**Background**

Many dining rooms leave only a narrow passage between the table and the wall, and a cupboard door that swings out hits the chairs. We want a tambour sideboard for these rooms: a low cabinet on legs, with a slatted shutter in front of the crockery and three drawers beside it for cutlery, table linen and serving tools. Dishes are served from its top. The maker is a small furniture works that builds in batches.

**Goals**

- The crockery space takes two stacks of 260 mm plates side by side, on each of two levels, behind an opening at least 300 mm high.
- Stored things cannot touch the shutter where it travels out of sight.
- The shutter lifts with at most 25 N and stays where it is left from two thirds open upward.
- Each drawer opens by at least 200 mm, needs at most 40 N with 7 kg in it, and stays where it is left.
- The top carries 35 kg spread over it, and the upper crockery level 12 kg.
- Standing free, the sideboard keeps all its feet down with one loaded drawer open.
- Fixed to a wall, it does not fall when all the drawers are loaded and open and a 25 kg child hangs from one.

**Constraints**

- Yearly volume: 300.
- Width at most 1,400 mm; depth at most 480 mm over the handles; height 680 to 850 mm.
- At least 250 mm free underneath for cleaning.
- Mass at most 40 kg empty, for two people to carry.
- For delivery it must be no more than 520 mm high, and the buyer completes it without tools.
- It stands in heated rooms, dry in winter and humid in summer, and is sometimes dragged across the floor with its contents.
- The works buys sheet in stock thicknesses and has no moulding or press tools.

## Design

**Where the shutter goes**

Two 260 mm plates side by side need 520 mm, so I give each half of the case a clear width of 573 mm, with the shutter on the left and the drawers on the right.

A shutter can move sideways or upward. Sideways it has to travel the whole 573 mm. Even a case at the depth limit is only about 450 mm deep, so the slats would have to turn again behind the plates, and their lower track would be an open groove in the floor that fills with crumbs. Upward, 330 mm of travel is enough, and the tracks are routed into the left end and the divider.

The slats are teak, 6 mm thick at a pitch of 10.7 mm, in tracks 7 mm wide. The bend has a centre-line radius of 44 mm. There the outer corners of a slat lie √(46.5² + 4.85²) = 46.8 mm from the bend's centre, and the wall is at 47.5 mm or more. A 30 mm slat would need 48.7 mm where the wall gives at most 48.1, and would jam. One sheet of canvas glued over the backs lies on the inside of the bend and hinges every joint. A steamed beech strip, 3 mm thick, lines the inner wall, over which the shutter hangs.

Thirty-six slats would cover the front and the bend, but would not stay up. The rail at the shutter's lower edge, with its bead and pull, weighs about 0.3 kg, and a slat with its cloth 27 g. At a waxed friction of 0.15, the slats under the top hold only 36 × 0.027 × 0.15 × 1.27 (for the bend) = 0.19 kg. So I add 24 slats as a tail. The track turns down at the rear, and the tail descends there and pulls against the rail.

The rail is 39 mm high and cannot take the bend. Its bead meets two rubber buffers under a false top after 330 mm, which leaves an opening 331 mm high. The 6 mm false top and a 4 mm false back keep the plates off the slats; the canvas passes 5 mm behind the false back.

**Drawers that must not pull the case over**

Ball-bearing slides would run more lightly, but they cost 17 mm of inside width, and on a floor that slopes 1 in 50 a loaded drawer rolls open by itself. I hang the drawers on waxed beech runners, in grooves in their sides. No rails show between the fronts, and the gaps are 1.5 mm.

Tipping and friction limit the travel. The empty case weighs 334 N, and I estimate its centre 150 mm behind the front edge of the feet: 50 Nm. Out by its full inside length of 332 mm, one loaded drawer takes 69 N × 0.189 m + 29 N × 0.332 m = 23 Nm. The remaining 27 Nm is overcome by 40 N at the top knob, which is the very pull that I may ask of the user. At 205 mm of travel the drawer takes 10 Nm, and it needs 58 N. A turn button on the drawer's back meets a cross rail there.

With 205 mm of travel, 166 mm of each side stays on its runner. The 98 N of drawer and load act 43 mm in front of the runners, so the rear ends press up with 98 × 43 / 166 = 25 N and the front ends carry 123 N. At friction 0.15 the pull is 148 × 0.15 = 22 N, and at 0.25 it is 37 N. With 225 mm of travel, friction 0.25 would take 46 N, and one knob of a pair about 44 N even at 0.15. So the drawer stops at 205 mm and has a single knob in the middle of its front.

The runner grooves have 1.2 mm of side play each way, nearly the whole gap beside a front. A centre guide under each drawer, with 0.6 mm of play in all, keeps the fronts off the right end.

Three loaded drawers out leave about 19 Nm. A 25 kg child on a knob adds 245 N × 0.273 m = 67 Nm. No sensible leg position covers that, so two steel angles under the top, behind the top drawer, take screws into the wall. They share (67 − 19) / 0.73 = 66 N.

**Boards and legs**

Solid panels 400 mm deep would swell and shrink by some 2 mm along the runners screwed to them. I use veneered plywood: 15 mm for top, bottom and shelf, and 18 mm for the uprights, because the divider is grooved 6 mm deep from both faces and needs a web between. Boards of 25 mm throughout would add about 9 kg and break the 40 kg limit.

With 35 kg spread over one bay, the top sags 5 × 343 × 573³ / (384 × 6,000 × 114,750) = 1.2 mm, less than the gap over the top drawer. At the full width of 1,400 mm the bays would be 658 mm wide and the sag 1.8 mm, enough to touch the drawer. The case therefore stays at 1,200 mm, and 1,230 over the top.

The legs are turned beech, 297 mm long, under 16 mm beech battens. Each has a hanger bolt that screws by hand into a tee nut on the batten's upper face, where the pull presses the flange onto the wood.

**How the pieces are made**

At 300 a year the router does most of the work. The panels are sawn from stock sheet, and both tracks are routed from one datum. Edge holes are drilled in jigs. Teak lippings, slats and rail are ripped to plain sections. Drawer sides join the fronts in sliding dovetails, all cut with one 8 degree cutter. Pull and knobs are brass, bent or turned, tapped and nickel plated. Canvas, dowels, screws, nuts, hanger bolts, shelf pins, buffers and wall angles are bought.

**Closing the case around the tracks**

Lippings, runners and battens go on first. Divider and right end are dowelled to the bottom, with the cross rails housed between them; the false top and the left end follow, then the top. The rail enters after that, aslant from the front, so it gets 2.5 mm of end play against 1.5 mm for the slats. The slats are glued to the canvas flat in a jig and fed in through a branch of the track at the rear. The bead clamps the canvas to the rail. Then come the shelf, false back, drawers, back and legs.

**Check against the brief**

- Size: met. 1,230 mm wide, 426 deep over the knobs, 760 high.
- Free height underneath: met, 297 mm below the battens.
- Delivery: met. 463 mm high without legs, which turn in by hand. Only fixing it to the wall takes tools.
- Mass: met, 34 kg.
- Crockery: met. The shelf is 288 mm deep and 569 long, and the opening 331 mm high. The upper level is 163 mm high, but only 129 mm of that is open to the front.
- Contents kept off the hidden shutter: met.
- Shutter force: to be tested. I estimate 16 to 21 N with waxed tracks; dry ones would miss it at about 30 N. So wax must be rubbed again into the front tracks, which lie open when the shutter is up, and the slats must carry it round the bend in a few strokes. Whether enough gets there belongs to the test; if not, the tracks must get a lining that runs without wax.
- Shutter stays: to be tested. I expect it to hold above about 180 mm of travel, against the 220 asked. Lower down it sinks and lands on its buffers with up to 1 J.
- Drawer opening: met, 205 mm. The rear 156 mm stays under the top.
- Drawer force: met with waxed runners, 22 N at the stop. The runners need waxing again from time to time. Friction 0.25 gives (98 + 2 × 98 × 43 / 166) × 0.25 = 37 N. That friction is a guess, so a loaded drawer must still be tried on dry runners.
- Drawers stay: met, by friction. On a floor that slopes 1 in 50 a loaded drawer pulls with 98 / 50 = 2 N, and waxed runners hold 98 × 0.15 = 15 N.
- Loads: met by calculation for top and shelf. Spread over both bays, 35 kg bends the top 172 × 573³ / (185 × 6,000 × 114,750) = 0.25 mm, about 0.5 mm with creep, under a gap of 1.5 mm. The shelf sags 0.6 mm on four pins rated at 15 kg each. But the divider stands midway between battens 944 mm apart, and how bottom and screwed back carry it must be worked out before release; if it sinks too far, the bottom needs a rail under it from batten to batten.
- Standing free with one loaded drawer open: met, with 40 Nm in hand. A dry top drawer that takes more than 58 N to pull would still lift the rear feet, so the wall angles matter here too. That takes a friction of 0.39.
- Child on a drawer: to be tested. It depends on the buyer driving both wall screws, and the runners' glue and 3 mm screws need a trial under that load. The rear ends press up with 98 × 43 / 166 = 25 N for the drawer and 245 × 250 / 166 = 369 N for the child. If the child hangs at one end of the front, the runner there carries (98 + 25) / 2 + 245 + 369 = 676 N, so the runners are glued as well as screwed, and the trial must be made at that end.
- Dragging: to be tested. 100 N sideways at a foot gives 30 Nm at the shoulder and 1.5 kN in the hanger bolt's wood thread. Its hold in the leg's end grain has yet to be calculated; if that is too little, the bolt must go deeper.
- Dry and humid seasons: met for the fronts, which swell 137 × 0.002 × 4 = 1.1 mm at 4% more moisture, within gaps of 1.5 mm. Open for the centre guides: they and their strips may take (20 + 12) × 0.004 × 4 = 0.5 mm of the 0.6 mm play. If a drawer binds in humid air, the guide must be narrower.

The trials of the drawers and their runners hold up the release, since a tipping case or a falling drawer can hurt a child.

design.py (build123d, millimetres) builds the pieces and their assembly, and ends with product, the parts list, where each made piece names the folder of its shop programs. Its other words: bodies: what moves as one, the first standing still; joins: how the copies of a body hold; joints: a tree, each at 0 in the pose drawn; stops: copies that meet at the end of a range; followers: pushed along until they touch; order: each copy with the way it comes from, and how far; show: about six seconds of the product at work; carries: the load of its use; yearly: how many are made in a year; spec: the ratings, loads, sizes and flows of such a product. Part 1 of 2:

FILE: design.py
"""Tambour sideboard: a shutter that rolls up on the left, three drawers on the right."""
import math
from itertools import accumulate

from build123d import *


# Case: x = 0 is its middle, y = 0 its front
WIDTH, DEPTH, HEIGHT = 1200, 400, 760
UNDERSIDE = 313
BOARD = 15  # top, bottom and shelf, teak-veneered plywood
UPRIGHT = 18  # ends and divider, the same
OVER_END, OVER_FRONT = 15, 10  # the top's overhang
LIPPING, EASE = 2, 0.8
FIT, PLY_FIT = 0.2, 0.5  # of a planed board in its groove, and of plywood as it is sold
PLY = 4  # drawer bottoms and false back
BACK_T, BACK_LAP, BACK_PLAY = 6, 12, 0.5  # plywood, screwed into the ends' rebates
HOUSING = 6  # depth of the grooves in the uprights
FLOOR, CEILING = UNDERSIDE + BOARD, HEIGHT - BOARD
INSIDE, REAR = WIDTH / 2 - UPRIGHT, DEPTH - BACK_T
BAY = INSIDE - UPRIGHT / 2
BAY_X = (INSIDE + UPRIGHT / 2) / 2

# Bought fittings
DOWEL_D, DOWEL_L = 6, 30
STUD_D, STUD_L, STUD_OUT, STUD_PITCH, STUD_LEAD = 8, 60, 24, 1.25, 3.6  # hanger bolt M8 x 60
TEE_NUT_SCREWED_M = 8  # thread, coarse
TEE_NUT_SCREWED_H = 12  # height over all, flange included
TEE_NUT_SCREWED_FLANGE = 30  # flange diameter
TEE_NUT_SCREWED_T = 1.8  # flange thickness
TEE_NUT_SCREWED_BARREL = 10  # barrel diameter
TEE_NUT_SCREWED_HOLE = 4  # screw hole
TEE_NUT_SCREWED_SINK = 6.6  # countersink diameter
TEE_NUT_SCREWED_PCD = 21  # diameter of the circle that the screw holes lie on
SHELF_PIN_D = 5  # the standard 5 mm shelf pin, and its hole
SHELF_PIN_L = 16  # length over all
SHELF_PIN_IN = 7.5  # length in the hole
SHELF_PIN_COLLAR = 7  # collar diameter
SHELF_PIN_COLLAR_T = 1.5  # collar thickness
BUFFER_D, BUFFER_TIP_D, BUFFER_H = 10, 8.4, 3  # stick-on rubber buffer
BRACKET_LEG, BRACKET_W, BRACKET_T = 25, 40, 2  # steel angle against tipping: two screws go up into the top, one through the back into the wall
BRACKET_HOLE, BRACKET_SINK, BRACKET_HOLE_AT, BRACKET_PITCH = 4.2, 7, 16, 22

# Holes for the dowels, and for wood screws 3 x 16, 3 x 20 and 4 x 25
DOWEL_IN_FACE, DOWEL_ROOM = 10, 1
DOWEL_SHIFT = DOWEL_L / 2 - DOWEL_IN_FACE  # the longer end goes into the edge
DOWEL_FACE_HOLE, DOWEL_EDGE_HOLE = DOWEL_IN_FACE + DOWEL_ROOM, DOWEL_L - DOWEL_IN_FACE + DOWEL_ROOM
DOWEL_Y = (42, 154, 266, 378)
DOWEL_ASIDE = HOUSING / 2  # off the upright's middle, away from the track or housings
DOWEL_END_X = INSIDE + UPRIGHT / 2 + DOWEL_ASIDE
SCREW_D, SCREW_L, SHORT_SCREW_L, PILOT, CLEAR, SINK = 3, 20, 16, 2.1, 3.2, 6.2
BIG_SCREW_D, BIG_SCREW_L, BIG_PILOT, BIG_CLEAR, BIG_SINK = 4, 25, 2.8, 4.2, 8.2
TIP_ROOM = 1
BACK_SCREW_X, BACK_SCREW_Z = (-550, -330, -110, 110, 330, 550), (430, 570, 710)
BACK_END_X, BACK_LOW_Z = INSIDE + BACK_LAP / 2, UNDERSIDE + BOARD / 2
BACK_PILOT_DEEP = SCREW_L - BACK_T + TIP_ROOM

BRACKET_X, WALL_HOLE = (BAY_X - 200, BAY_X + 200), 6
BRACKET_PILOTS = [(x + s * BRACKET_PITCH / 2, REAR - BRACKET_HOLE_AT) for x in BRACKET_X for s in (-1, 1)]
WALL_HOLES = [(x, CEILING - BRACKET_HOLE_AT) for x in BRACKET_X]

# Legs and their battens, which are glued along their middle and screwed
LEG_X, LEG_INSET = 472, 50
LEG_TOP_D, LEG_FOOT_D, LEG_FOOT_R = 40, 20, 2
BATTEN_T, BATTEN_WIDE, BATTEN_NARROW, BATTEN_INSET = 16, 80, 62, 22
BATTEN_L, LEG_PITCH, LEG_L = DEPTH - 2 * BATTEN_INSET, DEPTH - 2 * LEG_INSET, UNDERSIDE - BATTEN_T
BATTEN_SCREWS = [(along, across) for across in (-18, 18) for along in (-110, 0, 110)]
STUD_PILOT, STUD_PILOT_DEEP, STUD_ROOM = 6, STUD_L - STUD_OUT + 2, STUD_OUT - BATTEN_T + 2
NUT_HOLE, NUT_SEAT_D, NUT_SEAT_DEEP = 10.5, 31, 2.5
NUT_SCREW_D, NUT_SCREW_L, NUT_PILOT, NUT_PILOT_DEEP = 3.5, 12, 2.5, 13
NUT_SCREW_Z = UNDERSIDE - NUT_SEAT_DEEP + TEE_NUT_SCREWED_T + NUT_SCREW_D - TEE_NUT_SCREWED_SINK / 2
BRACKET_PILOT_DEEP = NUT_SCREW_L - BRACKET_T + TIP_ROOM  # the brackets take the same screws
NUT_SCREWS = [(p.position.X, p.position.Y) for p in PolarLocations(TEE_NUT_SCREWED_PCD / 2, 3)]

# Shutter
SLATS, PITCH, SLAT_T = 60, 10.7, 6  # the last 24 are a tail that runs down the back as the shutter rises and balances it
SLAT_RELIEF = 0.5  # the slats butt at the canvas and open to a narrow vee at the face
SLAT_EASE = 1  # on the lower back edge, which leaves the canvas free to fold
UPRIGHT_SLATS, FOLD = 31, 15  # closed, the next ones lie on the bend, each turned so far from the last, and the rest lie level
END_PLAY = 1.5
SLAT_L = BAY + 2 * HOUSING - END_PLAY
RAIL_GAP, RAIL_H, RAIL_T, RAIL_EASE = 1, 39, 13, 1  # it stands on two buffers, so far above the bottom
RAIL_L, RAIL_SPAN = BAY - 2 * END_PLAY, SLAT_L - 1  # between the shoulders and over the tongues, which swing into the tracks from the front
RAIL_BEVEL = 10  # so high is the slope that leads the canvas from the slats to the rail's back
CANVAS_T, CANVAS_W, CANVAS_R = 0.5, 560, 0.5  # one sheet, glued over the backs of all the slats
BEAD_Z, BEAD_H, BEAD_T = 9, 22, 8  # heights are taken from the rail's lower edge
BEAD_SCREW_X, BEAD_SCREW_Z = (-250, -140, 140, 250), 18
BUFFER_X, BUFFER_SEAT = (-200, 200), 10.4  # a pair at each end of the stroke
PULL_D, PULL_CENTRES, PULL_OUT, PULL_R, PULL_Z = 8, 64, 20, 8, 26  # M4 at the standard 64 mm centres
STROKE = 330

# Track, by its centre line: up the front, back under the top, and down the rear; it is waxed all round
TRACK_W, TRACK_Y, TRACK_R = 7, 28.5, 44
TRACK_Z = CEILING - 7
TRACK_REAR, TRACK_END = 368, 390
TRACK_EASE = 1.5  # the outer wall's radius is this much less, which widens the bends
ENTRY, ENTRY_W, ENTRY_L, ENTRY_ANGLE = (TRACK_REAR + 4, 412), 20, 80, 25  # below the tail's reach a branch leads out through the rear edge; the slats are fed in there
WEAR_T = 3  # a beech strip lines the inner wall, over which the shutter and its tail hang
SHUTTER_Y, RAIL_Z = TRACK_Y - SLAT_T / 2, FLOOR + RAIL_GAP  # the show face, and the rail's lower edge
BEAD_Y = SHUTTER_Y + RAIL_T + CANVAS_T
RAIL_MID_Y = SHUTTER_Y + RAIL_T / 2

# Inside the shutter's bay
FALSE_BACK_Y, FALSE_BACK_GROOVE = TRACK_REAR - 13, 5  # it stands in a groove and is screwed to a cleat under the false top
FALSE_TOP_T, FALSE_TOP_Y, FALSE_TOP_Z = 6, BEAD_Y, RAIL_Z + BEAD_Z + BEAD_H + STROKE + BUFFER_H
HOUSED_L, LOOSE_L = BAY + 2 * HOUSING - 1, BAY - 1
CLEAT_W, CLEAT_H, CLEAT_SCREW_X = 18, 15, (-240, 0, 240)
CLEAT_Z = FALSE_TOP_Z - CLEAT_H / 2
SHELF_Y, SHELF_W, SHELF_Z, SHELF_L = 65, 286, 515, BAY - 2 * SHELF_PIN_COLLAR_T - 1
NOTCH_W, NOTCH_L, NOTCH_DEEP = 6.5, 7, 5  # the shelf drops over its pins: it can't creep into the shutter's way, nor they out of their holes
PIN_Y, PIN_Z, PIN_HOLE_DEEP = (102, 326), SHELF_Z + NOTCH_DEEP - SHELF_PIN_D / 2, SHELF_PIN_IN + 2

# Drawers: heights are taken from the lower edge of a front
GAP, FRONT_T, FRONT_Y, FRONT_X = 1.5, 18, 1, 1  # the fronts lap half of the divider
FRONT_L, FRONT_H = INSIDE - GAP - FRONT_X, (CEILING - FLOOR - 4 * GAP) / 3
DRAWER_Z = [FLOOR + GAP + k * (FRONT_H + GAP) for k in range(3)]
FRONT_MID = FRONT_X + FRONT_L / 2
DIVIDER_Y = FRONT_Y + FRONT_T
KNOB_Z = 75  # one knob, in the middle of the front
KNOB_L, KNOB_BASE_D, KNOB_NECK_D, KNOB_HEAD_D = 27, 9, 7, 14
KNOB_NECK_AT, KNOB_RIM_AT, KNOB_DOME_AT, KNOB_FLARE_R = 16, 21, 24, 6
M4, M4_PITCH, M4_CLEAR, M4_TAP, M4_DRILLED = 4, 0.7, 4.5, 9, 11
WASHER_D, WASHER_BORE, WASHER_T = 9, 4.3, 0.8  # ISO 7089 M4
KNOB_SCREW_L, PULL_SCREW_L = 25, 30
SIDE_T, SIDE_H, SIDE_L, SIDE_Z, SIDE_GAP = 15, 114, 371, 6, 4
TAIL_T, TAIL_L, TAIL_ROOM, TAIL_ANGLE = 10, 8, 0.5, 8  # the sliding dovetail on each side, by its tip
GROOVE, GROOVE_Z = 5, 7  # for the bottom, above the side's lower edge
BOTTOM_SCREW_X = (-130, 130)  # the bottom slides in under the drawer's back and is screwed up to it
DRAWER_W = BAY - 2 * (SIDE_GAP + SIDE_T)  # inside
DRAWER_L = 332  # inside
RUNNER_T, RUNNER_H, RUNNER_L, RUNNER_PLAY, RUNNER_SIDE_PLAY = 9, 16, 362, 0.8, 1.2
RUNNER_Z, RUNNER_SCREWS = SIDE_Z + SIDE_H / 2, (31, 181, 331)
RUNNER_GROOVE = RUNNER_T - SIDE_GAP + RUNNER_SIDE_PLAY
GUIDE_W, GUIDE_H, GUIDE_NOSE, GUIDE_PLAY, GUIDE_Y = 20, 12, 2, 0.6, DIVIDER_Y + 1  # a centre guide under each drawer keeps it from skewing
STRIP_W, STRIP_H = 12, 10  # a strip under the drawer runs on either side of it
BUTTON_L, BUTTON_W, BUTTON_T, BUTTON_TAIL, BUTTON_X, BUTTON_Z = 53, 16, 10, 28, -50, 108
TRAVEL = 205  # 166 of each side stays on its runner
STOP_W, STOP_T, STOP_LIP = 30, 12, 4.5  # the rail over each drawer, which also carries the guide of the next
STOP_Y = DIVIDER_Y + DRAWER_L - BUTTON_T - TRAVEL - STOP_W / 2
GUIDE_Z = [z - GAP for z in DRAWER_Z]
STOP_Z = [z - STOP_T / 2 for z in (*GUIDE_Z[1:], CEILING - STOP_LIP)]

LOW, ON = (Align.MIN,) * 3, (Align.CENTER, Align.CENTER, Align.MIN)
UNDER = (Align.CENTER, Align.CENTER, Align.MAX)


def face_at(z, up):
    """The upper (up = 1) or lower (-1) face of a board that lies flat, for holes."""
    return lambda x, y: Plane((x, y, z), z_dir=(0, 0, up))


def slot(start, end, width):
    """A routed groove between the centres of its round ends."""
    return SlotCenterPoint(((start[0] + end[0]) / 2, (start[1] + end[1]) / 2), end, width)


def leaning(start, length, lean):
    return start[0] + length * math.sin(math.radians(lean)), start[1] + length * math.cos(math.radians(lean))


def track_line(aside):
    """The corners of a line that lies so far outside the track's centre line, as (y, z)."""
    front, top, rear = TRACK_Y - aside, TRACK_Z + aside, TRACK_REAR + aside
    return [(front, FLOOR), (front, top), (rear, top), (rear, TRACK_END)]


def track_sketch():
    """The groove for the slats and their wear strip."""
    outer, inner = track_line(TRACK_W / 2), track_line(-TRACK_W / 2 - WEAR_T)
    with BuildSketch() as track:
        with BuildLine():
            FilletPolyline(outer, radius=TRACK_R + TRACK_W / 2 - TRACK_EASE)
            FilletPolyline(inner, radius=TRACK_R - TRACK_W / 2 - WEAR_T)
            RadiusArc(outer[-1], inner[-1], (TRACK_W + WEAR_T) / 2)
            RadiusArc(inner[0], outer[0], (TRACK_W + WEAR_T) / 2)
        make_face()
    return track.sketch


# The closed shutter from the rail on: each slat's lean, and the joint before it as (y, z)
LEANS = [min(FOLD * max(0, k - UPRIGHT_SLATS), 90) for k in range(1, SLATS + 1)]
FOLDS = [b - a for a, b in zip([0, *LEANS], LEANS)]
JOINTS = list(accumulate(LEANS[:-1], lambda joint, lean: leaning(joint, PITCH, lean), initial=(SHUTTER_Y + SLAT_T, RAIL_Z + RAIL_H)))
ENTRY_SLOT = (ENTRY, leaning(ENTRY, ENTRY_L, 180 - ENTRY_ANGLE))
FALSE_TOP_LEVEL = FALSE_TOP_Z + (FALSE_TOP_T + PLY_FIT) / 2
FALSE_TOP_SLOT = ((TRACK_Y + TRACK_W / 2, FALSE_TOP_LEVEL), (TRACK_REAR - TRACK_W / 2, FALSE_TOP_LEVEL))


# The uprights lie flat: x runs back, y up, and z is the case's x
def upright(front, rear, dowel_z):
    """The panel, with the dowel holes in its upper edge."""
    with BuildPart() as panel:
        with Locations((front + LIPPING, UNDERSIDE, -UPRIGHT / 2)):
            Box(rear - front - LIPPING, CEILING - UNDERSIDE, UPRIGHT, align=LOW)
        with Locations(*[Plane((y, CEILING, dowel_z), z_dir=(0, 1, 0)) for y in DOWEL_Y]):
            Hole(DOWEL_D / 2, DOWEL_EDGE_HOLE)
    return panel.part


def shutter_cuts(way):
    """What is cut into a face of the shutter's bay; the face looks along z (way = 1) or against it (-1)."""
    face = Plane.XY.offset(way * UPRIGHT / 2)
    with BuildPart() as cuts:
        with BuildSketch(face):
            add(track_sketch())
            slot(*ENTRY_SLOT, ENTRY_W)
            slot(*FALSE_TOP_SLOT, FALSE_TOP_T + PLY_FIT)
        extrude(amount=HOUSING, dir=(0, 0, -way))
        with BuildSketch(face):
            with Locations(*[(y, PIN_Z) for y in PIN_Y]):
                Circle(SHELF_PIN_D / 2)
        extrude(amount=PIN_HOLE_DEEP, dir=(0, 0, -way))
    return cuts.part


STOP_SLOTS = [((STOP_Y - STOP_W / 2, z), (STOP_Y + STOP_W / 2, z)) for z in STOP_Z]
RUNNER_PILOTS = [(DIVIDER_Y + y, z + RUNNER_Z) for z in DRAWER_Z for y in RUNNER_SCREWS]
RUNNER_PILOT_DEEP = SCREW_L - RUNNER_T + TIP_ROOM


def drawer_cuts(way):
    """The same for a face of the drawers' bay."""
    face = Plane.XY.offset(way * UPRIGHT / 2)
    with BuildPart() as cuts:
        with BuildSketch(face):
            for ends in STOP_SLOTS:
                slot(*ends, STOP_T + FIT)
        extrude(amount=HOUSING, dir=(0, 0, -way))
        with BuildSketch(face):
            with Locations(*RUNNER_PILOTS):
                Circle(PILOT / 2)
        extrude(amount=RUNNER_PILOT_DEEP, dir=(0, 0, -way))
    return cuts.part


def end_panel(way, cuts):
    with BuildPart() as end:
        add(upright(0, DEPTH, -way * DOWEL_ASIDE))
        add(cuts, mode=Mode.SUBTRACT)
        with Locations((DEPTH, 0, way * UPRIGHT / 2)):
            Box(2 * BACK_T, 2 * HEIGHT, 2 * BACK_LAP, mode=Mode.SUBTRACT)
        with Locations(*[face_at(way * UPRIGHT / 2, way)(y, UNDERSIDE + BOARD / 2) for y in DOWEL_Y]):
            Hole(DOWEL_D / 2, DOWEL_FACE_HOLE)
        with Locations(*[Plane((REAR, z, way * (UPRIGHT - BACK_LAP) / 2), z_dir=(1, 0, 0)) for z in BACK_SCREW_Z]):
            Hole(PILOT / 2, BACK_PILOT_DEEP)
    return end.part


def make_left_end():
    return end_panel(1, shutter_cuts(1))


def make_right_end():
    return end_panel(-1, drawer_cuts(-1))


def make_divider():
    with BuildPart() as divider:
        add(upright(DIVIDER_Y, REAR, DOWEL_ASIDE))
        with Locations((0, FLOOR, 0)):
            Box(2 * DEPTH, 2 * BOARD, UPRIGHT, align=(Align.CENTER, Align.MAX, Align.CENTER), mode=Mode.SUBTRACT)
        add(shutter_cuts(-1), mode=Mode.SUBTRACT)
        add(drawer_cuts(1), mode=Mode.SUBTRACT)
        with Locations(*[Plane((y, FLOOR, DOWEL_ASIDE), z_dir=(0, -1, 0)) for y in DOWEL_Y]):
            Hole(DOWEL_D / 2, DOWEL_EDGE_HOLE)
        with Locations(*[Plane((REAR, z, 0), z_dir=(1, 0, 0)) for z in BACK_SCREW_Z]):
            Hole(PILOT / 2, BACK_PILOT_DEEP)
    return divider.part


TOP_L, TOP_W = WIDTH + 2 * (OVER_END - LIPPING), DEPTH + OVER_FRONT - LIPPING
TOP_DOWELS = [(x, y) for x in (-DOWEL_END_X, DOWEL_ASIDE, DOWEL_END_X) for y in DOWEL_Y]


def make_top():
    with BuildPart() as top:
        with Locations((-TOP_L / 2, LIPPING - OVER_FRONT, 0)):
            Box(TOP_L, TOP_W, BOARD, align=LOW)
        with Locations(*[face_at(0, -1)(*p) for p in TOP_DOWELS]):
            Hole(DOWEL_D / 2, DOWEL_FACE_HOLE)
        with Locations(*[face_at(0, -1)(*p) for p in BRACKET_PILOTS]):
            Hole(NUT_PILOT / 2, BRACKET_PILOT_DEEP)
    return top.part


LEGS = [(x, y) for x in (-LEG_X, LEG_X) for y in (LEG_INSET, DEPTH - LEG_INSET)]
BATTEN_PILOTS = [(side + across, DEPTH / 2 + along) for side in (-LEG_X, LEG_X) for along, across in BATTEN_SCREWS]
BATTEN_PILOT_DEEP = BIG_SCREW_L - BATTEN_T + TIP_ROOM
GUIDE_PILOT_DEEP = SCREW_L - GUIDE_H + TIP_ROOM
SILL_BUFFERS = [(x - BAY_X, RAIL_MID_Y) for x in BUFFER_X]
FALSE_BACK_SLOT = [(s * LOOSE_L / 2 - BAY_X, FALSE_BACK_Y + (PLY + PLY_FIT) / 2) for s in (-1, 1)]


def make_bottom():
    with BuildPart() as bottom:
        with Locations((-INSIDE, LIPPING, 0)):
            Box(2 * INSIDE, REAR - LIPPING, BOARD, align=LOW)
        with Locations(*[Plane((s * INSIDE, y, BOARD / 2), z_dir=(s, 0, 0)) for s in (-1, 1) for y in DOWEL_Y]):
            Hole(DOWEL_D / 2, DOWEL_EDGE_HOLE)
        with Locations(*[(DOWEL_ASIDE, y, BOARD) for y in DOWEL_Y]):
            Hole(DOWEL_D / 2, DOWEL_FACE_HOLE)
        with Locations(*[face_at(0, -1)(*p) for p in BATTEN_PILOTS]):
            Hole(BIG_PILOT / 2, BATTEN_PILOT_DEEP)
        with Locations(*[face_at(0, -1)(*p) for p in LEGS]):
            Hole(NUT_HOLE / 2, STUD_ROOM)
        with Locations(*[Plane((x, REAR, BOARD / 2), z_dir=(0, 1, 0)) for x in BACK_SCREW_X]):
            Hole(PILOT / 2, BACK_PILOT_DEEP)
        with Locations((BAY_X, STOP_Y, BOARD)):
            Hole(PILOT / 2, GUIDE_PILOT_DEEP)
        with Locations(*[(*p, BOARD) for p in SILL_BUFFERS]):
            Hole(BUFFER_SEAT / 2, BUFFER_H - RAIL_GAP)
        with BuildSketch(Plane.XY.offset(BOARD)):
            slot(*FALSE_BACK_SLOT, PLY + PLY_FIT)
        extrude(amount=-FALSE_BACK_GROOVE, mode=Mode.SUBTRACT)
    return bottom.part


BACK_L, BACK_H = 2 * (INSIDE + BACK_LAP - BACK_PLAY), CEILING - UNDERSIDE
BACK_SCREWS = [*[(x, z) for x in (-BACK_END_X, 0, BACK_END_X) for z in BACK_SCREW_Z], *[(x, BACK_LOW_Z) for x in BACK_SCREW_X],
               *[(BAY_X, z + GUIDE_H / 2) for z in GUIDE_Z]]


def make_back():
    """Its outer face lies on z = 0."""
    with BuildPart() as back:
        with Locations((-BACK_L / 2, UNDERSIDE, 0)):
            Box(BACK_L, BACK_H, BACK_T, align=LOW)
        with Locations(*[face_at(0, -1)(*p) for p in BACK_SCREWS]):
            CounterSinkHole(CLEAR / 2, SINK / 2, BACK_T, 90)
        with Locations(*WALL_HOLES):
            Hole(WALL_HOLE / 2)
    return back.part


def lipping_section(width):
    """Glued at y = 0, with both outer edges eased."""
    w = width / 2
    return [(0, -w), (0, w), (EASE - LIPPING, w), (-LIPPING, w - EASE), (-LIPPING, EASE - w), (EASE - LIPPING, -w)]


def strip(section, length):
    """A length of one section along x."""
    with BuildPart() as piece:
        with BuildSketch(Plane.YZ):
            Polygon(*section, align=None)
        extrude(amount=length / 2, both=True)
    return piece.part


def mitred_lipping(length, ends):
    """length is that of the glued face; the ends named (-1, 1) are mitred."""
    with BuildPart() as lipping:
        add(strip(lipping_section(BOARD), length + 4 * LIPPING))
        for s in (-1, 1):
            split(bisect_by=Plane((s * length / 2, 0, 0), z_dir=(s, s in ends, 0)), keep=Keep.BOTTOM)
    return lipping.part


def make_top_front_lipping():
    return mitred_lipping(TOP_L, (-1, 1))


def make_top_end_lipping():
    return mitred_lipping(TOP_W, (1,))


def make_bottom_lipping():
    return strip(lipping_section(BOARD), 2 * INSIDE)


def make_end_lipping():
    return strip(lipping_section(UPRIGHT), CEILING - UNDERSIDE)

def make_divider_lipping():
    return strip(lipping_section(UPRIGHT), CEILING - FLOOR)


def make_shelf_lipping():
    return strip(lipping_section(BOARD), SHELF_L)


NOTCHES = [(s * SHELF_L / 2, y - SHELF_Y - LIPPING) for s in (-1, 1) for y in PIN_Y]


def make_shelf():
    with BuildPart() as shelf:
        Box(SHELF_L, SHELF_W, BOARD, align=(Align.CENTER, Align.MIN, Align.MIN))
        with BuildSketch():
            with Locations(*NOTCHES):
                SlotCenterToCenter(2 * NOTCH_L, NOTCH_W)
        extrude(amount=NOTCH_DEEP, mode=Mode.SUBTRACT)
    return shelf.part

def make_false_top():
    with BuildPart() as board:
        Box(HOUSED_L, FALSE_BACK_Y - FALSE_TOP_Y, FALSE_TOP_T, align=(Align.CENTER, Align.MIN, Align.MIN))
    return board.part


CLEAT_PILOT_DEEP = SHORT_SCREW_L - PLY + TIP_ROOM
CLEAT_SCREWS = [(x, CLEAT_Z) for x in CLEAT_SCREW_X]


def make_cleat():
    """Its rear face lies on z = 0."""
    with BuildPart() as cleat:
        Box(LOOSE_L, CLEAT_H, CLEAT_W, align=ON)
        with Locations(*[face_at(0, -1)(x, 0) for x in CLEAT_SCREW_X]):
            Hole(PILOT / 2, CLEAT_PILOT_DEEP)
    return cleat.part


def make_false_back():
    """It keeps the contents away from the shutter's tail; its rear face lies on z = 0."""
    low, high = FLOOR - FALSE_BACK_GROOVE, FALSE_TOP_Z + FALSE_TOP_T
    with BuildPart() as board:
        with Locations((-LOOSE_L / 2, low, 0)):
            Box(LOOSE_L, high - low, PLY, align=LOW)
        with Locations(*[face_at(0, -1)(*p) for p in CLEAT_SCREWS]):
            CounterSinkHole(CLEAR / 2, SINK / 2, PLY, 90)
    return board.part


BATTEN_SECTION = [(-BATTEN_NARROW / 2, 0), (BATTEN_NARROW / 2, 0), (BATTEN_WIDE / 2, BATTEN_T), (-BATTEN_WIDE / 2, BATTEN_T)]
BATTEN_NUTS = [(s * LEG_PITCH / 2, 0) for s in (-1, 1)]
NUT_PILOTS = [(x + u, v) for x, _ in BATTEN_NUTS for u, v in NUT_SCREWS]


def make_batten():
    with BuildPart() as batten:
        add(strip(BATTEN_SECTION, BATTEN_L))
        with Locations(*[(*p, BATTEN_T) for p in BATTEN_NUTS]):
            CounterBoreHole(NUT_HOLE / 2, NUT_SEAT_D / 2, NUT_SEAT_DEEP)
        with Locations(*[(*p, BATTEN_T) for p in NUT_PILOTS]):
            Hole(NUT_PILOT / 2, NUT_PILOT_DEEP)
        with Locations(*[face_at(0, -1)(*p) for p in BATTEN_SCREWS]):
            CounterSinkHole(BIG_CLEAR / 2, BIG_SINK / 2, BATTEN_T, 90)
    return batten.part


def make_leg():
    """Its shoulder lies on z = 0; the taper is one long arc."""
    with BuildPart() as leg:
        with BuildSketch(Plane.XZ) as outline:
            with BuildLine():
                Polyline((LEG_FOOT_D / 2, -LEG_L), (0, -LEG_L), (0, 0), (LEG_TOP_D / 2, 0))
                TangentArc((LEG_TOP_D / 2, 0), (LEG_FOOT_D / 2, -LEG_L), tangent=(0, -1))
            make_face()
            fillet(outline.vertices().group_by(Axis.Y)[0].sort_by(Axis.X)[-1], LEG_FOOT_R)
        revolve(axis=Axis.Z)
        Hole(STUD_PILOT / 2, STUD_PILOT_DEEP)
    return leg.part


SLAT_SECTION = [(0, SLAT_EASE), (0, PITCH), (-SLAT_T, PITCH - SLAT_RELIEF), (-SLAT_T, SLAT_RELIEF), (-SLAT_EASE, SLAT_EASE * SLAT_RELIEF / SLAT_T)]


def make_slat():
    """Its lower edge on the canvas is the x axis."""
    return strip(SLAT_SECTION, SLAT_L)


RAIL_SECTION = [(0, 0), (RAIL_T, 0), (RAIL_T, RAIL_H - RAIL_BEVEL), (SLAT_T, RAIL_H), (RAIL_EASE, RAIL_H), (0, RAIL_H - RAIL_EASE)]
PULL_X = (-PULL_CENTRES / 2, PULL_CENTRES / 2)
BEAD_PILOT_DEEP = SHORT_SCREW_L - BEAD_T - CANVAS_T + TIP_ROOM


def make_lead_rail():
    """Its show face lies on y = 0; each end is rebated to a tongue as thick as a slat."""
    with BuildPart() as rail:
        add(strip(RAIL_SECTION, RAIL_SPAN))
        with Locations(*[(s * RAIL_SPAN / 2, RAIL_T, 0) for s in (-1, 1)]):
            Box(RAIL_SPAN - RAIL_L, 2 * (RAIL_T - SLAT_T), 2 * RAIL_H, mode=Mode.SUBTRACT)
        with Locations(*[Plane((x, RAIL_T, PULL_Z), z_dir=(0, 1, 0)) for x in PULL_X]):
            Hole(M4_CLEAR / 2)
        with Locations(*[Plane((x, RAIL_T, BEAD_SCREW_Z), z_dir=(0, 1, 0)) for x in BEAD_SCREW_X]):
            Hole(PILOT / 2, BEAD_PILOT_DEEP)
    return rail.part


def make_clamp_bead():
    """The face that clamps lies on y = 0."""
    with BuildPart() as bead:
        with Locations((-CANVAS_W / 2, 0, BEAD_Z)):
            Box(CANVAS_W, BEAD_T, BEAD_H, align=LOW)
        with Locations(*[Plane((x, BEAD_T, PULL_Z), z_dir=(0, 1, 0)) for x in PULL_X]):
            Hole(M4_CLEAR / 2)
        with Locations(*[Plane((x, BEAD_T, BEAD_SCREW_Z), z_dir=(0, 1, 0)) for x in BEAD_SCREW_X]):
            CounterSinkHole(CLEAR / 2, SINK / 2, BEAD_T, 90)
    return bead.part


def swept(line, radius, thickness, width):
    """A band along a line of (y, z) corners that starts upward."""
    with BuildPart() as band:
        with BuildLine(Plane.YZ):
            FilletPolyline(line, radius=radius)
        with BuildSketch(Plane((0, *line[0]))):
            Rectangle(width, thickness)
        sweep()
    return band.part


WEAR_ASIDE = (TRACK_W + WEAR_T) / 2
WEAR_LINE = track_line(-WEAR_ASIDE)


def make_wear_strip():
    return swept(WEAR_LINE, TRACK_R - WEAR_ASIDE, WEAR_T, HOUSING)


def make_pull():
    """A bow of annealed rod that stands on z = 0."""
    left, right = PULL_X
    with BuildPart() as pull:
        with BuildLine(Plane.XZ):
            FilletPolyline((left, 0), (left, PULL_OUT), (right, PULL_OUT), (right, 0), radius=PULL_R)
        with BuildSketch():
            with Locations((left, 0)):
                Circle(PULL_D / 2)
        sweep()
        with Locations(*[face_at(0, -1)(x, 0) for x in PULL_X]):
            Hole(M4 / 2, M4_TAP)
    return pull.part


KNOB_DOME_R = ((KNOB_HEAD_D / 2) ** 2 + (KNOB_L - KNOB_DOME_AT) ** 2) / (2 * (KNOB_L - KNOB_DOME_AT))


def make_knob():
    """A waisted stem that flares into a domed head, standing on z = 0."""
    neck, rim, dome = (KNOB_NECK_D / 2, KNOB_NECK_AT), (KNOB_HEAD_D / 2, KNOB_RIM_AT), (KNOB_HEAD_D / 2, KNOB_DOME_AT)
    with BuildPart() as knob:
        with BuildSketch(Plane.XZ):
            with BuildLine():
                Polyline((0, KNOB_L), (0, 0), (KNOB_BASE_D / 2, 0), neck)
                RadiusArc(neck, rim, KNOB_FLARE_R)
                Line(rim, dome)
                RadiusArc(dome, (0, KNOB_L), -KNOB_DOME_R)
            make_face()
        revolve(axis=Axis.Z)
        with Locations(face_at(0, -1)(0, 0)):
            Hole(M4 / 2, M4_TAP)
    return knob.part


BOX_X = BAY_X - FRONT_MID  # the drawer's box is centred in the bay, the front is not
BOTTOM_LEVEL = GROOVE_Z + (PLY + PLY_FIT) / 2  # the groove's middle, above the lower edge of a side
TAIL_SLOPE = math.tan(math.radians(TAIL_ANGLE))
TAIL_NECK = TAIL_T - 2 * TAIL_L * TAIL_SLOPE
SOCKET_DEEP, SOCKET_W = TAIL_L + TAIL_ROOM, TAIL_T + FIT + 2 * TAIL_ROOM * TAIL_SLOPE  # at its floor
TAIL_X = [BOX_X + s * (DRAWER_W + TAIL_T) / 2 for s in (-1, 1)]
SOCKETS = [((x, -SOCKET_W), (x, SIDE_Z + SIDE_H)) for x in TAIL_X]
FRONT_GROOVE = [(x, SIDE_Z + BOTTOM_LEVEL) for x in TAIL_X]


def make_drawer_front():
    """Its inner face lies on z = 0 and its show face above; the dovetail sockets are open at the lower edge."""
    with BuildPart() as front:
        Box(FRONT_L, FRONT_H, FRONT_T, align=(Align.CENTER, Align.MIN, Align.MIN))
        with BuildSketch(Plane.XY.offset(SOCKET_DEEP)):
            for ends in SOCKETS:
                slot(*ends, SOCKET_W)
        extrude(amount=SOCKET_DEEP, dir=(0, 0, -1), taper=TAIL_ANGLE, mode=Mode.SUBTRACT)
        with BuildSketch():
            slot(*FRONT_GROOVE, PLY + PLY_FIT)
        extrude(amount=GROOVE, mode=Mode.SUBTRACT)
        with Locations((0, KNOB_Z)):
            Hole(M4_CLEAR / 2)
    return front.part


RUNNER_LEVEL = (SIDE_H - RUNNER_PLAY) / 2  # the groove's middle: its upper wall rides on the runner
BACK_HOUSING = DRAWER_L + (SIDE_T + FIT) / 2


def make_left_side():
    """x runs back from the shoulder, y up; the inner face lies on z = 0 and the outer below."""
    with BuildPart() as side:
        Box(SIDE_L, SIDE_H, SIDE_T, align=(Align.MIN, Align.MIN, Align.MAX))
        with BuildSketch(Plane.XZ):
            Polygon((-TAIL_L, 0), (-TAIL_L, -TAIL_T), (0, -(TAIL_T + TAIL_NECK) / 2), (0, (TAIL_NECK - TAIL_T) / 2), align=None)
        extrude(amount=SIDE_H, dir=(0, 1, 0))
        with Locations((0, RUNNER_LEVEL, -SIDE_T)):
            Box(2 * SIDE_L, RUNNER_H + RUNNER_PLAY, RUNNER_GROOVE, align=ON, mode=Mode.SUBTRACT)
        with Locations((0, BOTTOM_LEVEL, 0)):
            Box(2 * SIDE_L, PLY + PLY_FIT, GROOVE, align=UNDER, mode=Mode.SUBTRACT)
        with Locations((BACK_HOUSING, 0, 0)):
            Box(SIDE_T + FIT, 2 * SIDE_H, GROOVE, align=UNDER, mode=Mode.SUBTRACT)
    return side.part


def make_right_side():
    with BuildPart() as side:
        add(mirror(make_left_side(), Plane.XY, mode=Mode.PRIVATE))
    return side.part


BUTTON_PILOT_DEEP, BOTTOM_PILOT_DEEP = SCREW_L - BUTTON_T + TIP_ROOM, SCREW_L - PLY + TIP_ROOM
BOTTOM_Z = SIDE_Z + GROOVE_Z  # the underside of a drawer's bottom


def make_drawer_back():
    """Its inner face lies on z = 0; it stands on the bottom."""
    with BuildPart() as back:
        with Locations((0, BOTTOM_Z + PLY, 0)):
            Box(DRAWER_W + 2 * GROOVE, SIDE_H - GROOVE_Z - PLY, SIDE_T, align=(Align.CENTER, Align.MIN, Align.MAX))
        with Locations((BUTTON_X, BUTTON_Z, 0)):
            Hole(PILOT / 2, BUTTON_PILOT_DEEP)
        with Locations(*[Plane((x, BOTTOM_Z + PLY, -SIDE_T / 2), z_dir=(0, -1, 0)) for x in BOTTOM_SCREW_X]):
            Hole(PILOT / 2, BOTTOM_PILOT_DEEP)
    return back.part


BOTTOM_LAP = GROOVE - 0.5
BOTTOM_SCREWS = [(x, DRAWER_L + SIDE_T / 2) for x in BOTTOM_SCREW_X]


def make_drawer_bottom():
    """y runs back from the front's inner face."""
    with BuildPart() as bottom:
        with Locations((0, -BOTTOM_LAP, 0)):
            Box(DRAWER_W + 2 * BOTTOM_LAP, SIDE_L + BOTTOM_LAP, PLY, align=(Align.CENTER, Align.MIN, Align.MIN))
        with Locations(*[face_at(0, -1)(*p) for p in BOTTOM_SCREWS]):
            CounterSinkHole(CLEAR / 2, SINK / 2, PLY, 90)
    return bottom.part


def make_guide_strip():
    with BuildPart() as piece:
        Box(SIDE_L, STRIP_W, STRIP_H, align=(Align.MIN, Align.CENTER, Align.MAX))
    return piece.part


GUIDE_L = REAR - GUIDE_Y


def make_centre_guide():
    """It is glued and screwed to what lies under it, and a screw through the back holds its rear end."""
    with BuildPart() as guide:
        Box(GUIDE_L, GUIDE_W, GUIDE_H, align=(Align.MIN, Align.CENTER, Align.MIN))
        chamfer(guide.edges().filter_by(Axis.Z).group_by(Axis.X)[0], GUIDE_NOSE)
        with Locations((STOP_Y - GUIDE_Y, 0, GUIDE_H)):
            CounterSinkHole(CLEAR / 2, SINK / 2, GUIDE_H, 90)
        with Locations(Plane((GUIDE_L, 0, GUIDE_H / 2), z_dir=(1, 0, 0))):
            Hole(PILOT / 2, BACK_PILOT_DEEP)
    return guide.part


def make_runner():
    with BuildPart() as runner:
        Box(RUNNER_L, RUNNER_H, RUNNER_T, align=(Align.MIN, Align.CENTER, Align.MIN))
        with Locations(*[(x, 0, RUNNER_T) for x in RUNNER_SCREWS]):
            CounterSinkHole(CLEAR / 2, SINK / 2, RUNNER_T, 90)
    return runner.part


def make_stop_rail():
    with BuildPart() as rail:
        Box(HOUSED_L, STOP_W, STOP_T)
        with Locations((0, 0, STOP_T / 2)):
            Hole(PILOT / 2, GUIDE_PILOT_DEEP)
    return rail.part


def make_turn_button():
    """Upright, as its long tail hangs it, it meets the stop rail; turned aside, it lets the drawer out."""
    with BuildPart() as button:
        with Locations((-BUTTON_TAIL, -BUTTON_W / 2, 0)):
            Box(BUTTON_L, BUTTON_W, BUTTON_T, align=LOW)
        with Locations((0, 0, BUTTON_T)):
            CounterSinkHole(CLEAR / 2, SINK / 2, BUTTON_T, 90)
    return button.part


# Bought parts
def turned(*outline):
    with BuildPart() as part:
        with BuildSketch(Plane.XZ):
            Polygon(*outline, align=None)
        revolve(axis=Axis.Z)
    return part.part


def recessed(screw, top, d):
    """A screw with a plain cross for its recess."""
    with BuildPart() as part:
        add(screw)
        with Locations((0, 0, top)), PolarLocations(0, 2, angular_range=180):
            Box(d, d / 5, d / 3, align=UNDER, mode=Mode.SUBTRACT)
    return part.part


def make_wood_screw(d, length):
    return recessed(turned((0, 0), (0, -length), (d / 2, 1.2 * d - length), (d / 2, -d / 2), (d, 0)), 0, d)


def make_pan_screw(length):
    r, head = M4 / 2, 3.1
    return recessed(turned((0, head), (0, -length), (r, -length), (r, 0), (M4, 0), (M4, 1.4), (2.4, head)), head, M4)


def make_washer():
    bore, rim = WASHER_BORE / 2, WASHER_D / 2
    return turned((bore, 0), (rim, 0), (rim, WASHER_T), (bore, WASHER_T))


def make_buffer():
    return turned((0, 0), (0, -BUFFER_H), (BUFFER_TIP_D / 2, -BUFFER_H), (BUFFER_D / 2, 0))


def make_wall_bracket():
    """Its outer corner is the x axis."""
    with BuildPart() as bracket:
        for deep, high in ((BRACKET_LEG, BRACKET_T), (BRACKET_T, BRACKET_LEG)):
            Box(BRACKET_W, deep, high, align=(Align.CENTER, Align.MAX, Align.MAX))
        with Locations(*[face_at(-BRACKET_T, -1)(s * BRACKET_PITCH / 2, -BRACKET_HOLE_AT) for s in (-1, 1)],
                       Plane((0, -BRACKET_T, -BRACKET_HOLE_AT), z_dir=(0, -1, 0))):
            CounterSinkHole(BRACKET_HOLE / 2, BRACKET_SINK / 2, BRACKET_T, 90)
    return bracket.part


# The canvas is one flat, uncut sheet from under the bead to the last slat. So that it can follow the track, it is drawn as a
# length about each joint, from the middle of one slat to the middle of the next, with no gap between them
CLOTH = CANVAS_T / 2  # the lines follow the middle of the cloth
SLOPE_LIFT = CLOTH * math.tan(math.atan2(RAIL_T - SLAT_T, RAIL_BEVEL) / 2)
FLAP_Y = RAIL_T - SLAT_T + CLOTH
FLAP_LINE = [(FLAP_Y, BEAD_Z - RAIL_H), (FLAP_Y, SLOPE_LIFT - RAIL_BEVEL), (CLOTH, SLOPE_LIFT), (CLOTH, PITCH / 2)]
KNEE = (CLOTH, -CLOTH * math.tan(math.radians(FOLD / 2)))
BENT_LINE = [(CLOTH, -PITCH / 2), KNEE, leaning(KNEE, PITCH / 2 + KNEE[1], FOLD)]
CANVAS_L = math.ceil(sum(map(math.dist, FLAP_LINE, FLAP_LINE[1:])) + (SLATS - 1) * PITCH)


def make_canvas():
    with BuildPart() as canvas:
        Box(CANVAS_W, CANVAS_T, PITCH, align=(Align.CENTER, Align.MIN, Align.CENTER))
    return canvas.part


def make_bent_canvas():
    """Where the sheet lies in the bend of the track."""
    return swept(BENT_LINE, CANVAS_R + CLOTH, CANVAS_T, CANVAS_W)


def make_canvas_flap():
    """The sheet's lower end, down the rail's slope and under the bead, where the screws pierce it."""
    with BuildPart() as flap:
        add(swept(FLAP_LINE, CANVAS_R + CLOTH, CANVAS_T, CANVAS_W))
        for row, z, d in ((PULL_X, PULL_Z, M4_CLEAR), (BEAD_SCREW_X, BEAD_SCREW_Z, CLEAR)):
            with Locations(*[Plane((x, RAIL_T, z - RAIL_H), z_dir=(0, 1, 0)) for x in row]):
                Hole(d / 2, RAIL_T)
    return flap.part


def make_dowel():
    """Its glue flutes are left off."""
    with BuildPart() as dowel:
        Cylinder(DOWEL_D / 2, DOWEL_L)
        chamfer(dowel.edges().filter_by(GeomType.CIRCLE), 1)
    return dowel.part


def make_hanger_bolt():
    """The M8 end stands above z = 0; the wood thread and the short plain shank below are one diameter."""
    r, tip = STUD_D / 2, STUD_OUT - STUD_L
    return turned((0, STUD_OUT), (0, tip), (r, tip + STUD_D), (r, STUD_OUT - 0.8), (r - 0.8, STUD_OUT))


def make_tee_nut_screwed_nut():
    with BuildPart() as nut:
        Cylinder(TEE_NUT_SCREWED_FLANGE / 2, TEE_NUT_SCREWED_T, align=(Align.CENTER, Align.CENTER, Align.MIN))
        with Locations((0, 0, TEE_NUT_SCREWED_T)):
            Cylinder(TEE_NUT_SCREWED_BARREL / 2, TEE_NUT_SCREWED_H, align=(Align.CENTER, Align.CENTER, Align.MAX))
            with PolarLocations(TEE_NUT_SCREWED_PCD / 2, 3):
                CounterSinkHole(TEE_NUT_SCREWED_HOLE / 2, TEE_NUT_SCREWED_SINK / 2, depth=TEE_NUT_SCREWED_T, counter_sink_angle=90)
        Cylinder(TEE_NUT_SCREWED_M / 2, 3 * TEE_NUT_SCREWED_H, mode=Mode.SUBTRACT)  # the thread, at its major diameter
    return nut.part


def make_shelf_pin_pin():
    with BuildPart() as pin:
        with Locations((0, 0, -SHELF_PIN_IN)):
            Cylinder(SHELF_PIN_D / 2, SHELF_PIN_L, align=(Align.CENTER, Align.CENTER, Align.MIN))
        chamfer(edges().filter_by(GeomType.CIRCLE), 0.1 * SHELF_PIN_D)
        Cylinder(SHELF_PIN_COLLAR / 2, SHELF_PIN_COLLAR_T, align=(Align.CENTER, Align.CENTER, Align.MIN))
    return pin.part

def at(x, y, z, up, along=None):
    """A place, with the directions of the piece's z and x."""
    return Plane((x, y, z), x_dir=along, z_dir=up).location


X, Y, Z = Vector(1, 0, 0), Vector(0, 1, 0), Vector(0, 0, 1)
END_X, TOP_MID_Y = INSIDE + UPRIGHT / 2, (DEPTH - OVER_FRONT + LIPPING) / 2
RUNNER_FACES = [(UPRIGHT / 2, X), (INSIDE, -X)]
KNOBS = [(FRONT_MID, z + KNOB_Z) for z in DRAWER_Z]
DRAWER_BACK_Y = DIVIDER_Y + DRAWER_L
STRIP_X = [BAY_X + s * (GUIDE_W + GUIDE_PLAY + STRIP_W) / 2 for s in (-1, 1)]

if __name__ == "__main__":
    top_end_lipping, end_lipping, batten, leg = make_top_end_lipping(), make_end_lipping(), make_batten(), make_leg()
    slat, knob, runner, stop_rail, button = make_slat(), make_knob(), make_runner(), make_stop_rail(), make_turn_button()
    front, left_side, right_side = make_drawer_front(), make_left_side(), make_right_side()
    drawer_back, drawer_bottom, guide, guide_strip = make_drawer_back(), make_drawer_bottom(), make_centre_guide(), make_guide_strip()
    screw, short_screw = make_wood_screw(SCREW_D, SCREW_L), make_wood_screw(SCREW_D, SHORT_SCREW_L)
    big_screw = make_wood_screw(BIG_SCREW_D, BIG_SCREW_L)
    knob_screw, pull_screw, washer = make_pan_screw(KNOB_SCREW_L), make_pan_screw(PULL_SCREW_L), make_washer()
    dowel, buffer, pin, bracket = make_dowel(), make_buffer(), make_shelf_pin_pin(), make_wall_bracket()
    stud, nut, wear_strip = make_hanger_bolt(), make_tee_nut_screwed_nut(), make_wear_strip()
    canvas, bent_canvas, nut_screw = make_canvas(), make_bent_canvas(), make_wood_screw(NUT_SCREW_D, NUT_SCREW_L)
    assembly = Compound(children=[
        Pos(0, 0, UNDERSIDE) * make_bottom(),  # Bottom-1
        at(-END_X, 0, 0, X, Y) * make_left_end(),  # Left end-1
        at(END_X, 0, 0, X, Y) * make_right_end(),  # Right end-1
        at(0, 0, 0, X, Y) * make_divider(),  # Divider-1
        Pos(0, 0, CEILING) * make_top(),  # Top-1
        at(0, DEPTH, 0, -Y, X) * make_back(),  # Back-1
        Pos(0, LIPPING - OVER_FRONT, CEILING + BOARD / 2) * make_top_front_lipping(),  # Top front lipping-1
        *[at(s * TOP_L / 2, TOP_MID_Y, CEILING + BOARD / 2, -s * Z, -Y) * top_end_lipping for s in (-1, 1)],  # Top end lipping
        Pos(0, LIPPING, UNDERSIDE + BOARD / 2) * make_bottom_lipping(),  # Bottom lipping-1
        *[at(s * END_X, LIPPING, (UNDERSIDE + CEILING) / 2, -X, Z) * end_lipping for s in (-1, 1)],  # End lipping
        at(0, DIVIDER_Y + LIPPING, (FLOOR + CEILING) / 2, -X, Z) * make_divider_lipping(),  # Divider lipping-1
        *[at(s * (INSIDE - DOWEL_SHIFT), y, UNDERSIDE + BOARD / 2, X) * dowel for s in (-1, 1) for y in DOWEL_Y],  # Dowel
        *[Pos(DOWEL_ASIDE, y, FLOOR + DOWEL_SHIFT) * dowel for y in DOWEL_Y],  # Dowel
        *[Pos(x, y, CEILING - DOWEL_SHIFT) * dowel for x, y in TOP_DOWELS],  # Dowel
        *[at(x, DEPTH, z, Y) * screw for x, z in BACK_SCREWS],  # Back screw
        *[Pos(x, REAR, CEILING) * bracket for x in BRACKET_X],  # Wall bracket
        *[at(x, y, CEILING - BRACKET_T, -Z) * nut_screw for x, y in BRACKET_PILOTS],  # Bracket screw
        *[at(x, DEPTH / 2, LEG_L, Z, Y) * batten for x in (-LEG_X, LEG_X)],  # Batten
        *[at(x, y, LEG_L, -Z) * big_screw for x, y in BATTEN_PILOTS],  # Batten screw
        *[at(x, y, UNDERSIDE - NUT_SEAT_DEEP, Z, Y) * nut for x, y in LEGS],  # Tee nut
        *[Pos(x - v, y + u, NUT_SCREW_Z) * nut_screw for x, y in LEGS for u, v in NUT_SCREWS],  # Tee nut screw
        *[Pos(x, y, LEG_L) * leg for x, y in LEGS],  # Leg
        *[Pos(x, y, LEG_L) * stud for x, y in LEGS],  # Hanger bolt
        Pos(-BAY_X, FALSE_TOP_Y, FALSE_TOP_Z) * make_false_top(),  # False top-1
        at(-BAY_X, FALSE_BACK_Y, CLEAT_Z, -Y, X) * make_cleat(),  # Cleat-1
        at(-BAY_X, FALSE_BACK_Y + PLY, 0, -Y, X) * make_false_back(),  # False back-1
        *[at(x - BAY_X, FALSE_BACK_Y + PLY, z, Y) * short_screw for x, z in CLEAT_SCREWS],  # False back screw
        *[at(x, y, RAIL_Z - BUFFER_H, -Z) * buffer for x, y in SILL_BUFFERS],  # Buffer
        *[Pos(x - BAY_X, FALSE_TOP_Y + BUFFER_D / 2 + 1, FALSE_TOP_Z) * buffer for x in BUFFER_X],  # Buffer
        Pos(-BAY_X, SHELF_Y + LIPPING, SHELF_Z) * make_shelf(),  # Shelf-1
        Pos(-BAY_X, SHELF_Y + LIPPING, SHELF_Z + BOARD / 2) * make_shelf_lipping(),  # Shelf lipping-1
        *[at(-x, y, PIN_Z, -way) * pin for x, way in RUNNER_FACES for y in PIN_Y],  # Shelf pin
        *[Pos(s * (BAY + HOUSING) / 2 - BAY_X, 0, 0) * wear_strip for s in (1, -1)],  # Wear strip
        Pos(-BAY_X, SHUTTER_Y, RAIL_Z) * make_lead_rail(),  # Lead rail-1
        *[Pos(-BAY_X, *joint) * Rot(-lean, 0, 0) * slat for joint, lean in zip(JOINTS, LEANS)],  # Slat
        Pos(-BAY_X, *JOINTS[0]) * make_canvas_flap(),  # Canvas flap-1
        *[Pos(-BAY_X, *JOINTS[k]) * Rot(-LEANS[k], 0, 0) * canvas for k in range(1, SLATS) if not FOLDS[k]],  # Canvas
        *[Pos(-BAY_X, *JOINTS[k]) * Rot(FOLD - LEANS[k], 0, 0) * bent_canvas for k in range(1, SLATS) if FOLDS[k]],  # Bent canvas
        Pos(-BAY_X, BEAD_Y, RAIL_Z) * make_clamp_bead(),  # Clamp bead-1
        *[at(x - BAY_X, BEAD_Y + BEAD_T, RAIL_Z + BEAD_SCREW_Z, Y) * short_screw for x in BEAD_SCREW_X],  # Bead screw
        at(-BAY_X, SHUTTER_Y, RAIL_Z + PULL_Z, -Y, X) * make_pull(),  # Pull-1
        *[at(x - BAY_X, BEAD_Y + BEAD_T + WASHER_T, RAIL_Z + PULL_Z, Y) * pull_screw for x in PULL_X],  # Pull screw
        *[at(x, DIVIDER_Y, z + RUNNER_Z, way, Y) * runner for x, way in RUNNER_FACES for z in DRAWER_Z],  # Runner
        *[at(x + way.X * RUNNER_T, y, z, way) * screw for x, way in RUNNER_FACES for y, z in RUNNER_PILOTS],  # Runner screw
        *[Pos(BAY_X, STOP_Y, z) * stop_rail for z in STOP_Z],  # Stop rail
        *[at(BAY_X, GUIDE_Y, z, Z, Y) * guide for z in GUIDE_Z],  # Centre guide
        *[Pos(BAY_X, STOP_Y, z + GUIDE_H) * screw for z in GUIDE_Z],  # Guide screw
        *[at(FRONT_MID, DIVIDER_Y, z, -Y, X) * front for z in DRAWER_Z],  # Drawer front
        *[at(BAY_X - DRAWER_W / 2, DIVIDER_Y, z + SIDE_Z, X, Y) * left_side for z in DRAWER_Z],  # Left drawer side
        *[at(BAY_X + DRAWER_W / 2, DIVIDER_Y, z + SIDE_Z, X, Y) * right_side for z in DRAWER_Z],  # Right drawer side
        *[at(BAY_X, DRAWER_BACK_Y, z, -Y, X) * drawer_back for z in DRAWER_Z],  # Drawer back
        *[Pos(BAY_X, DIVIDER_Y, z + BOTTOM_Z) * drawer_bottom for z in DRAWER_Z],  # Drawer bottom
        *[at(BAY_X + x, DIVIDER_Y + y, z + BOTTOM_Z, -Z) * screw for z in DRAWER_Z for x, y in BOTTOM_SCREWS],  # Drawer screw
        *[at(x, DIVIDER_Y, z + BOTTOM_Z, Z, Y) * guide_strip for z in DRAWER_Z for x in STRIP_X],  # Guide strip
        *[at(BAY_X + BUTTON_X, DRAWER_BACK_Y, z + BUTTON_Z, -Y, Z) * button for z in DRAWER_Z],  # Turn button
        *[at(BAY_X + BUTTON_X, DRAWER_BACK_Y - BUTTON_T, z + BUTTON_Z, -Y) * screw for z in DRAWER_Z],  # Button screw
        *[at(x, FRONT_Y, z, -Y) * knob for x, z in KNOBS],  # Knob
        *[at(x, DIVIDER_Y + WASHER_T, z, Y) * knob_screw for x, z in KNOBS],  # Knob screw
        *[at(x, DIVIDER_Y, z, Y) * washer for x, z in KNOBS],  # Washer
        *[at(x - BAY_X, BEAD_Y + BEAD_T, RAIL_Z + PULL_Z, Y) * washer for x in PULL_X],  # Washer
    ])


def copies(name, first, last):
    return [f"{name}-{k}" for k in range(first, last + 1)]


def made(name, material, finish, **more):
    return {name: {"folder": name.lower().replace(" ", "_"), "material": material, "finish": finish, **more}}


def put(names, way=None, travel=40):
    names = [names] if isinstance(names, str) else names
    return {"put": names, "from": list(way), "travel": travel} if way else {"put": names}


def group(name, *steps):
    return {"group": name, "steps": list(steps)}


def glued(piece, *others):
    return [[piece, other, "glue"] for other in others]


def thread(male, d, pitch, start, end, x=0):
    return {"male": male, "d": d, "pitch": pitch, "from": [x, 0, start], "to": [x, 0, end]}


GOLDEN, DARK, HONEY = "#dc8f3c teak", "#ab6a3a teak", "#e6a860 beech"  # stained and lacquered
pieces = {}
for name in ("Top", "Bottom", "Left end", "Right end", "Divider", "Back", "False back", "Shelf"):
    pieces |= made(name, "plywood", GOLDEN)
for name in ("Top front lipping", "Top end lipping", "Bottom lipping", "End lipping", "Divider lipping", "Shelf lipping", "Drawer front"):
    pieces |= made(name, "teak", GOLDEN)
pieces |= made("Slat", "teak", DARK) | made("Lead rail", "teak", DARK) | made("Leg", "beech", HONEY) | made("Batten", "beech", HONEY)
for name in ("Wear strip", "Clamp bead", "Cleat", "Runner", "Stop rail", "Centre guide", "Guide strip",
             "Left drawer side", "Right drawer side", "Drawer back", "Turn button"):
    pieces |= made(name, "beech", "beech")
for name in ("False top", "Drawer bottom"):
    pieces |= made(name, "plywood", "plywood")
for name in ("Canvas", "Bent canvas", "Canvas flap"):
    pieces[name] = {"bought": f"cotton duck canvas, one sheet {CANVAS_W} x {CANVAS_L} x {CANVAS_T}", "material": "fabric", "finish": "fabric"}
pieces |= made("Knob", "brass C360", "nickel", threads=[thread(False, M4, M4_PITCH, 0, M4_TAP)])
pieces |= made("Pull", "brass C260", "nickel", threads=[thread(False, M4, M4_PITCH, 0, M4_TAP, x) for x in PULL_X])
for name in ("Back screw", "Runner screw", "Guide screw", "Drawer screw", "Button screw"):
    pieces[name] = {"bought": f"WOOD {SCREW_D}x{SCREW_L}"}
for name in ("Bead screw", "False back screw"):
    pieces[name] = {"bought": f"WOOD {SCREW_D}x{SHORT_SCREW_L}"}
for name in ("Tee nut screw", "Bracket screw"):
    pieces[name] = {"bought": f"WOOD {NUT_SCREW_D}x{NUT_SCREW_L}"}
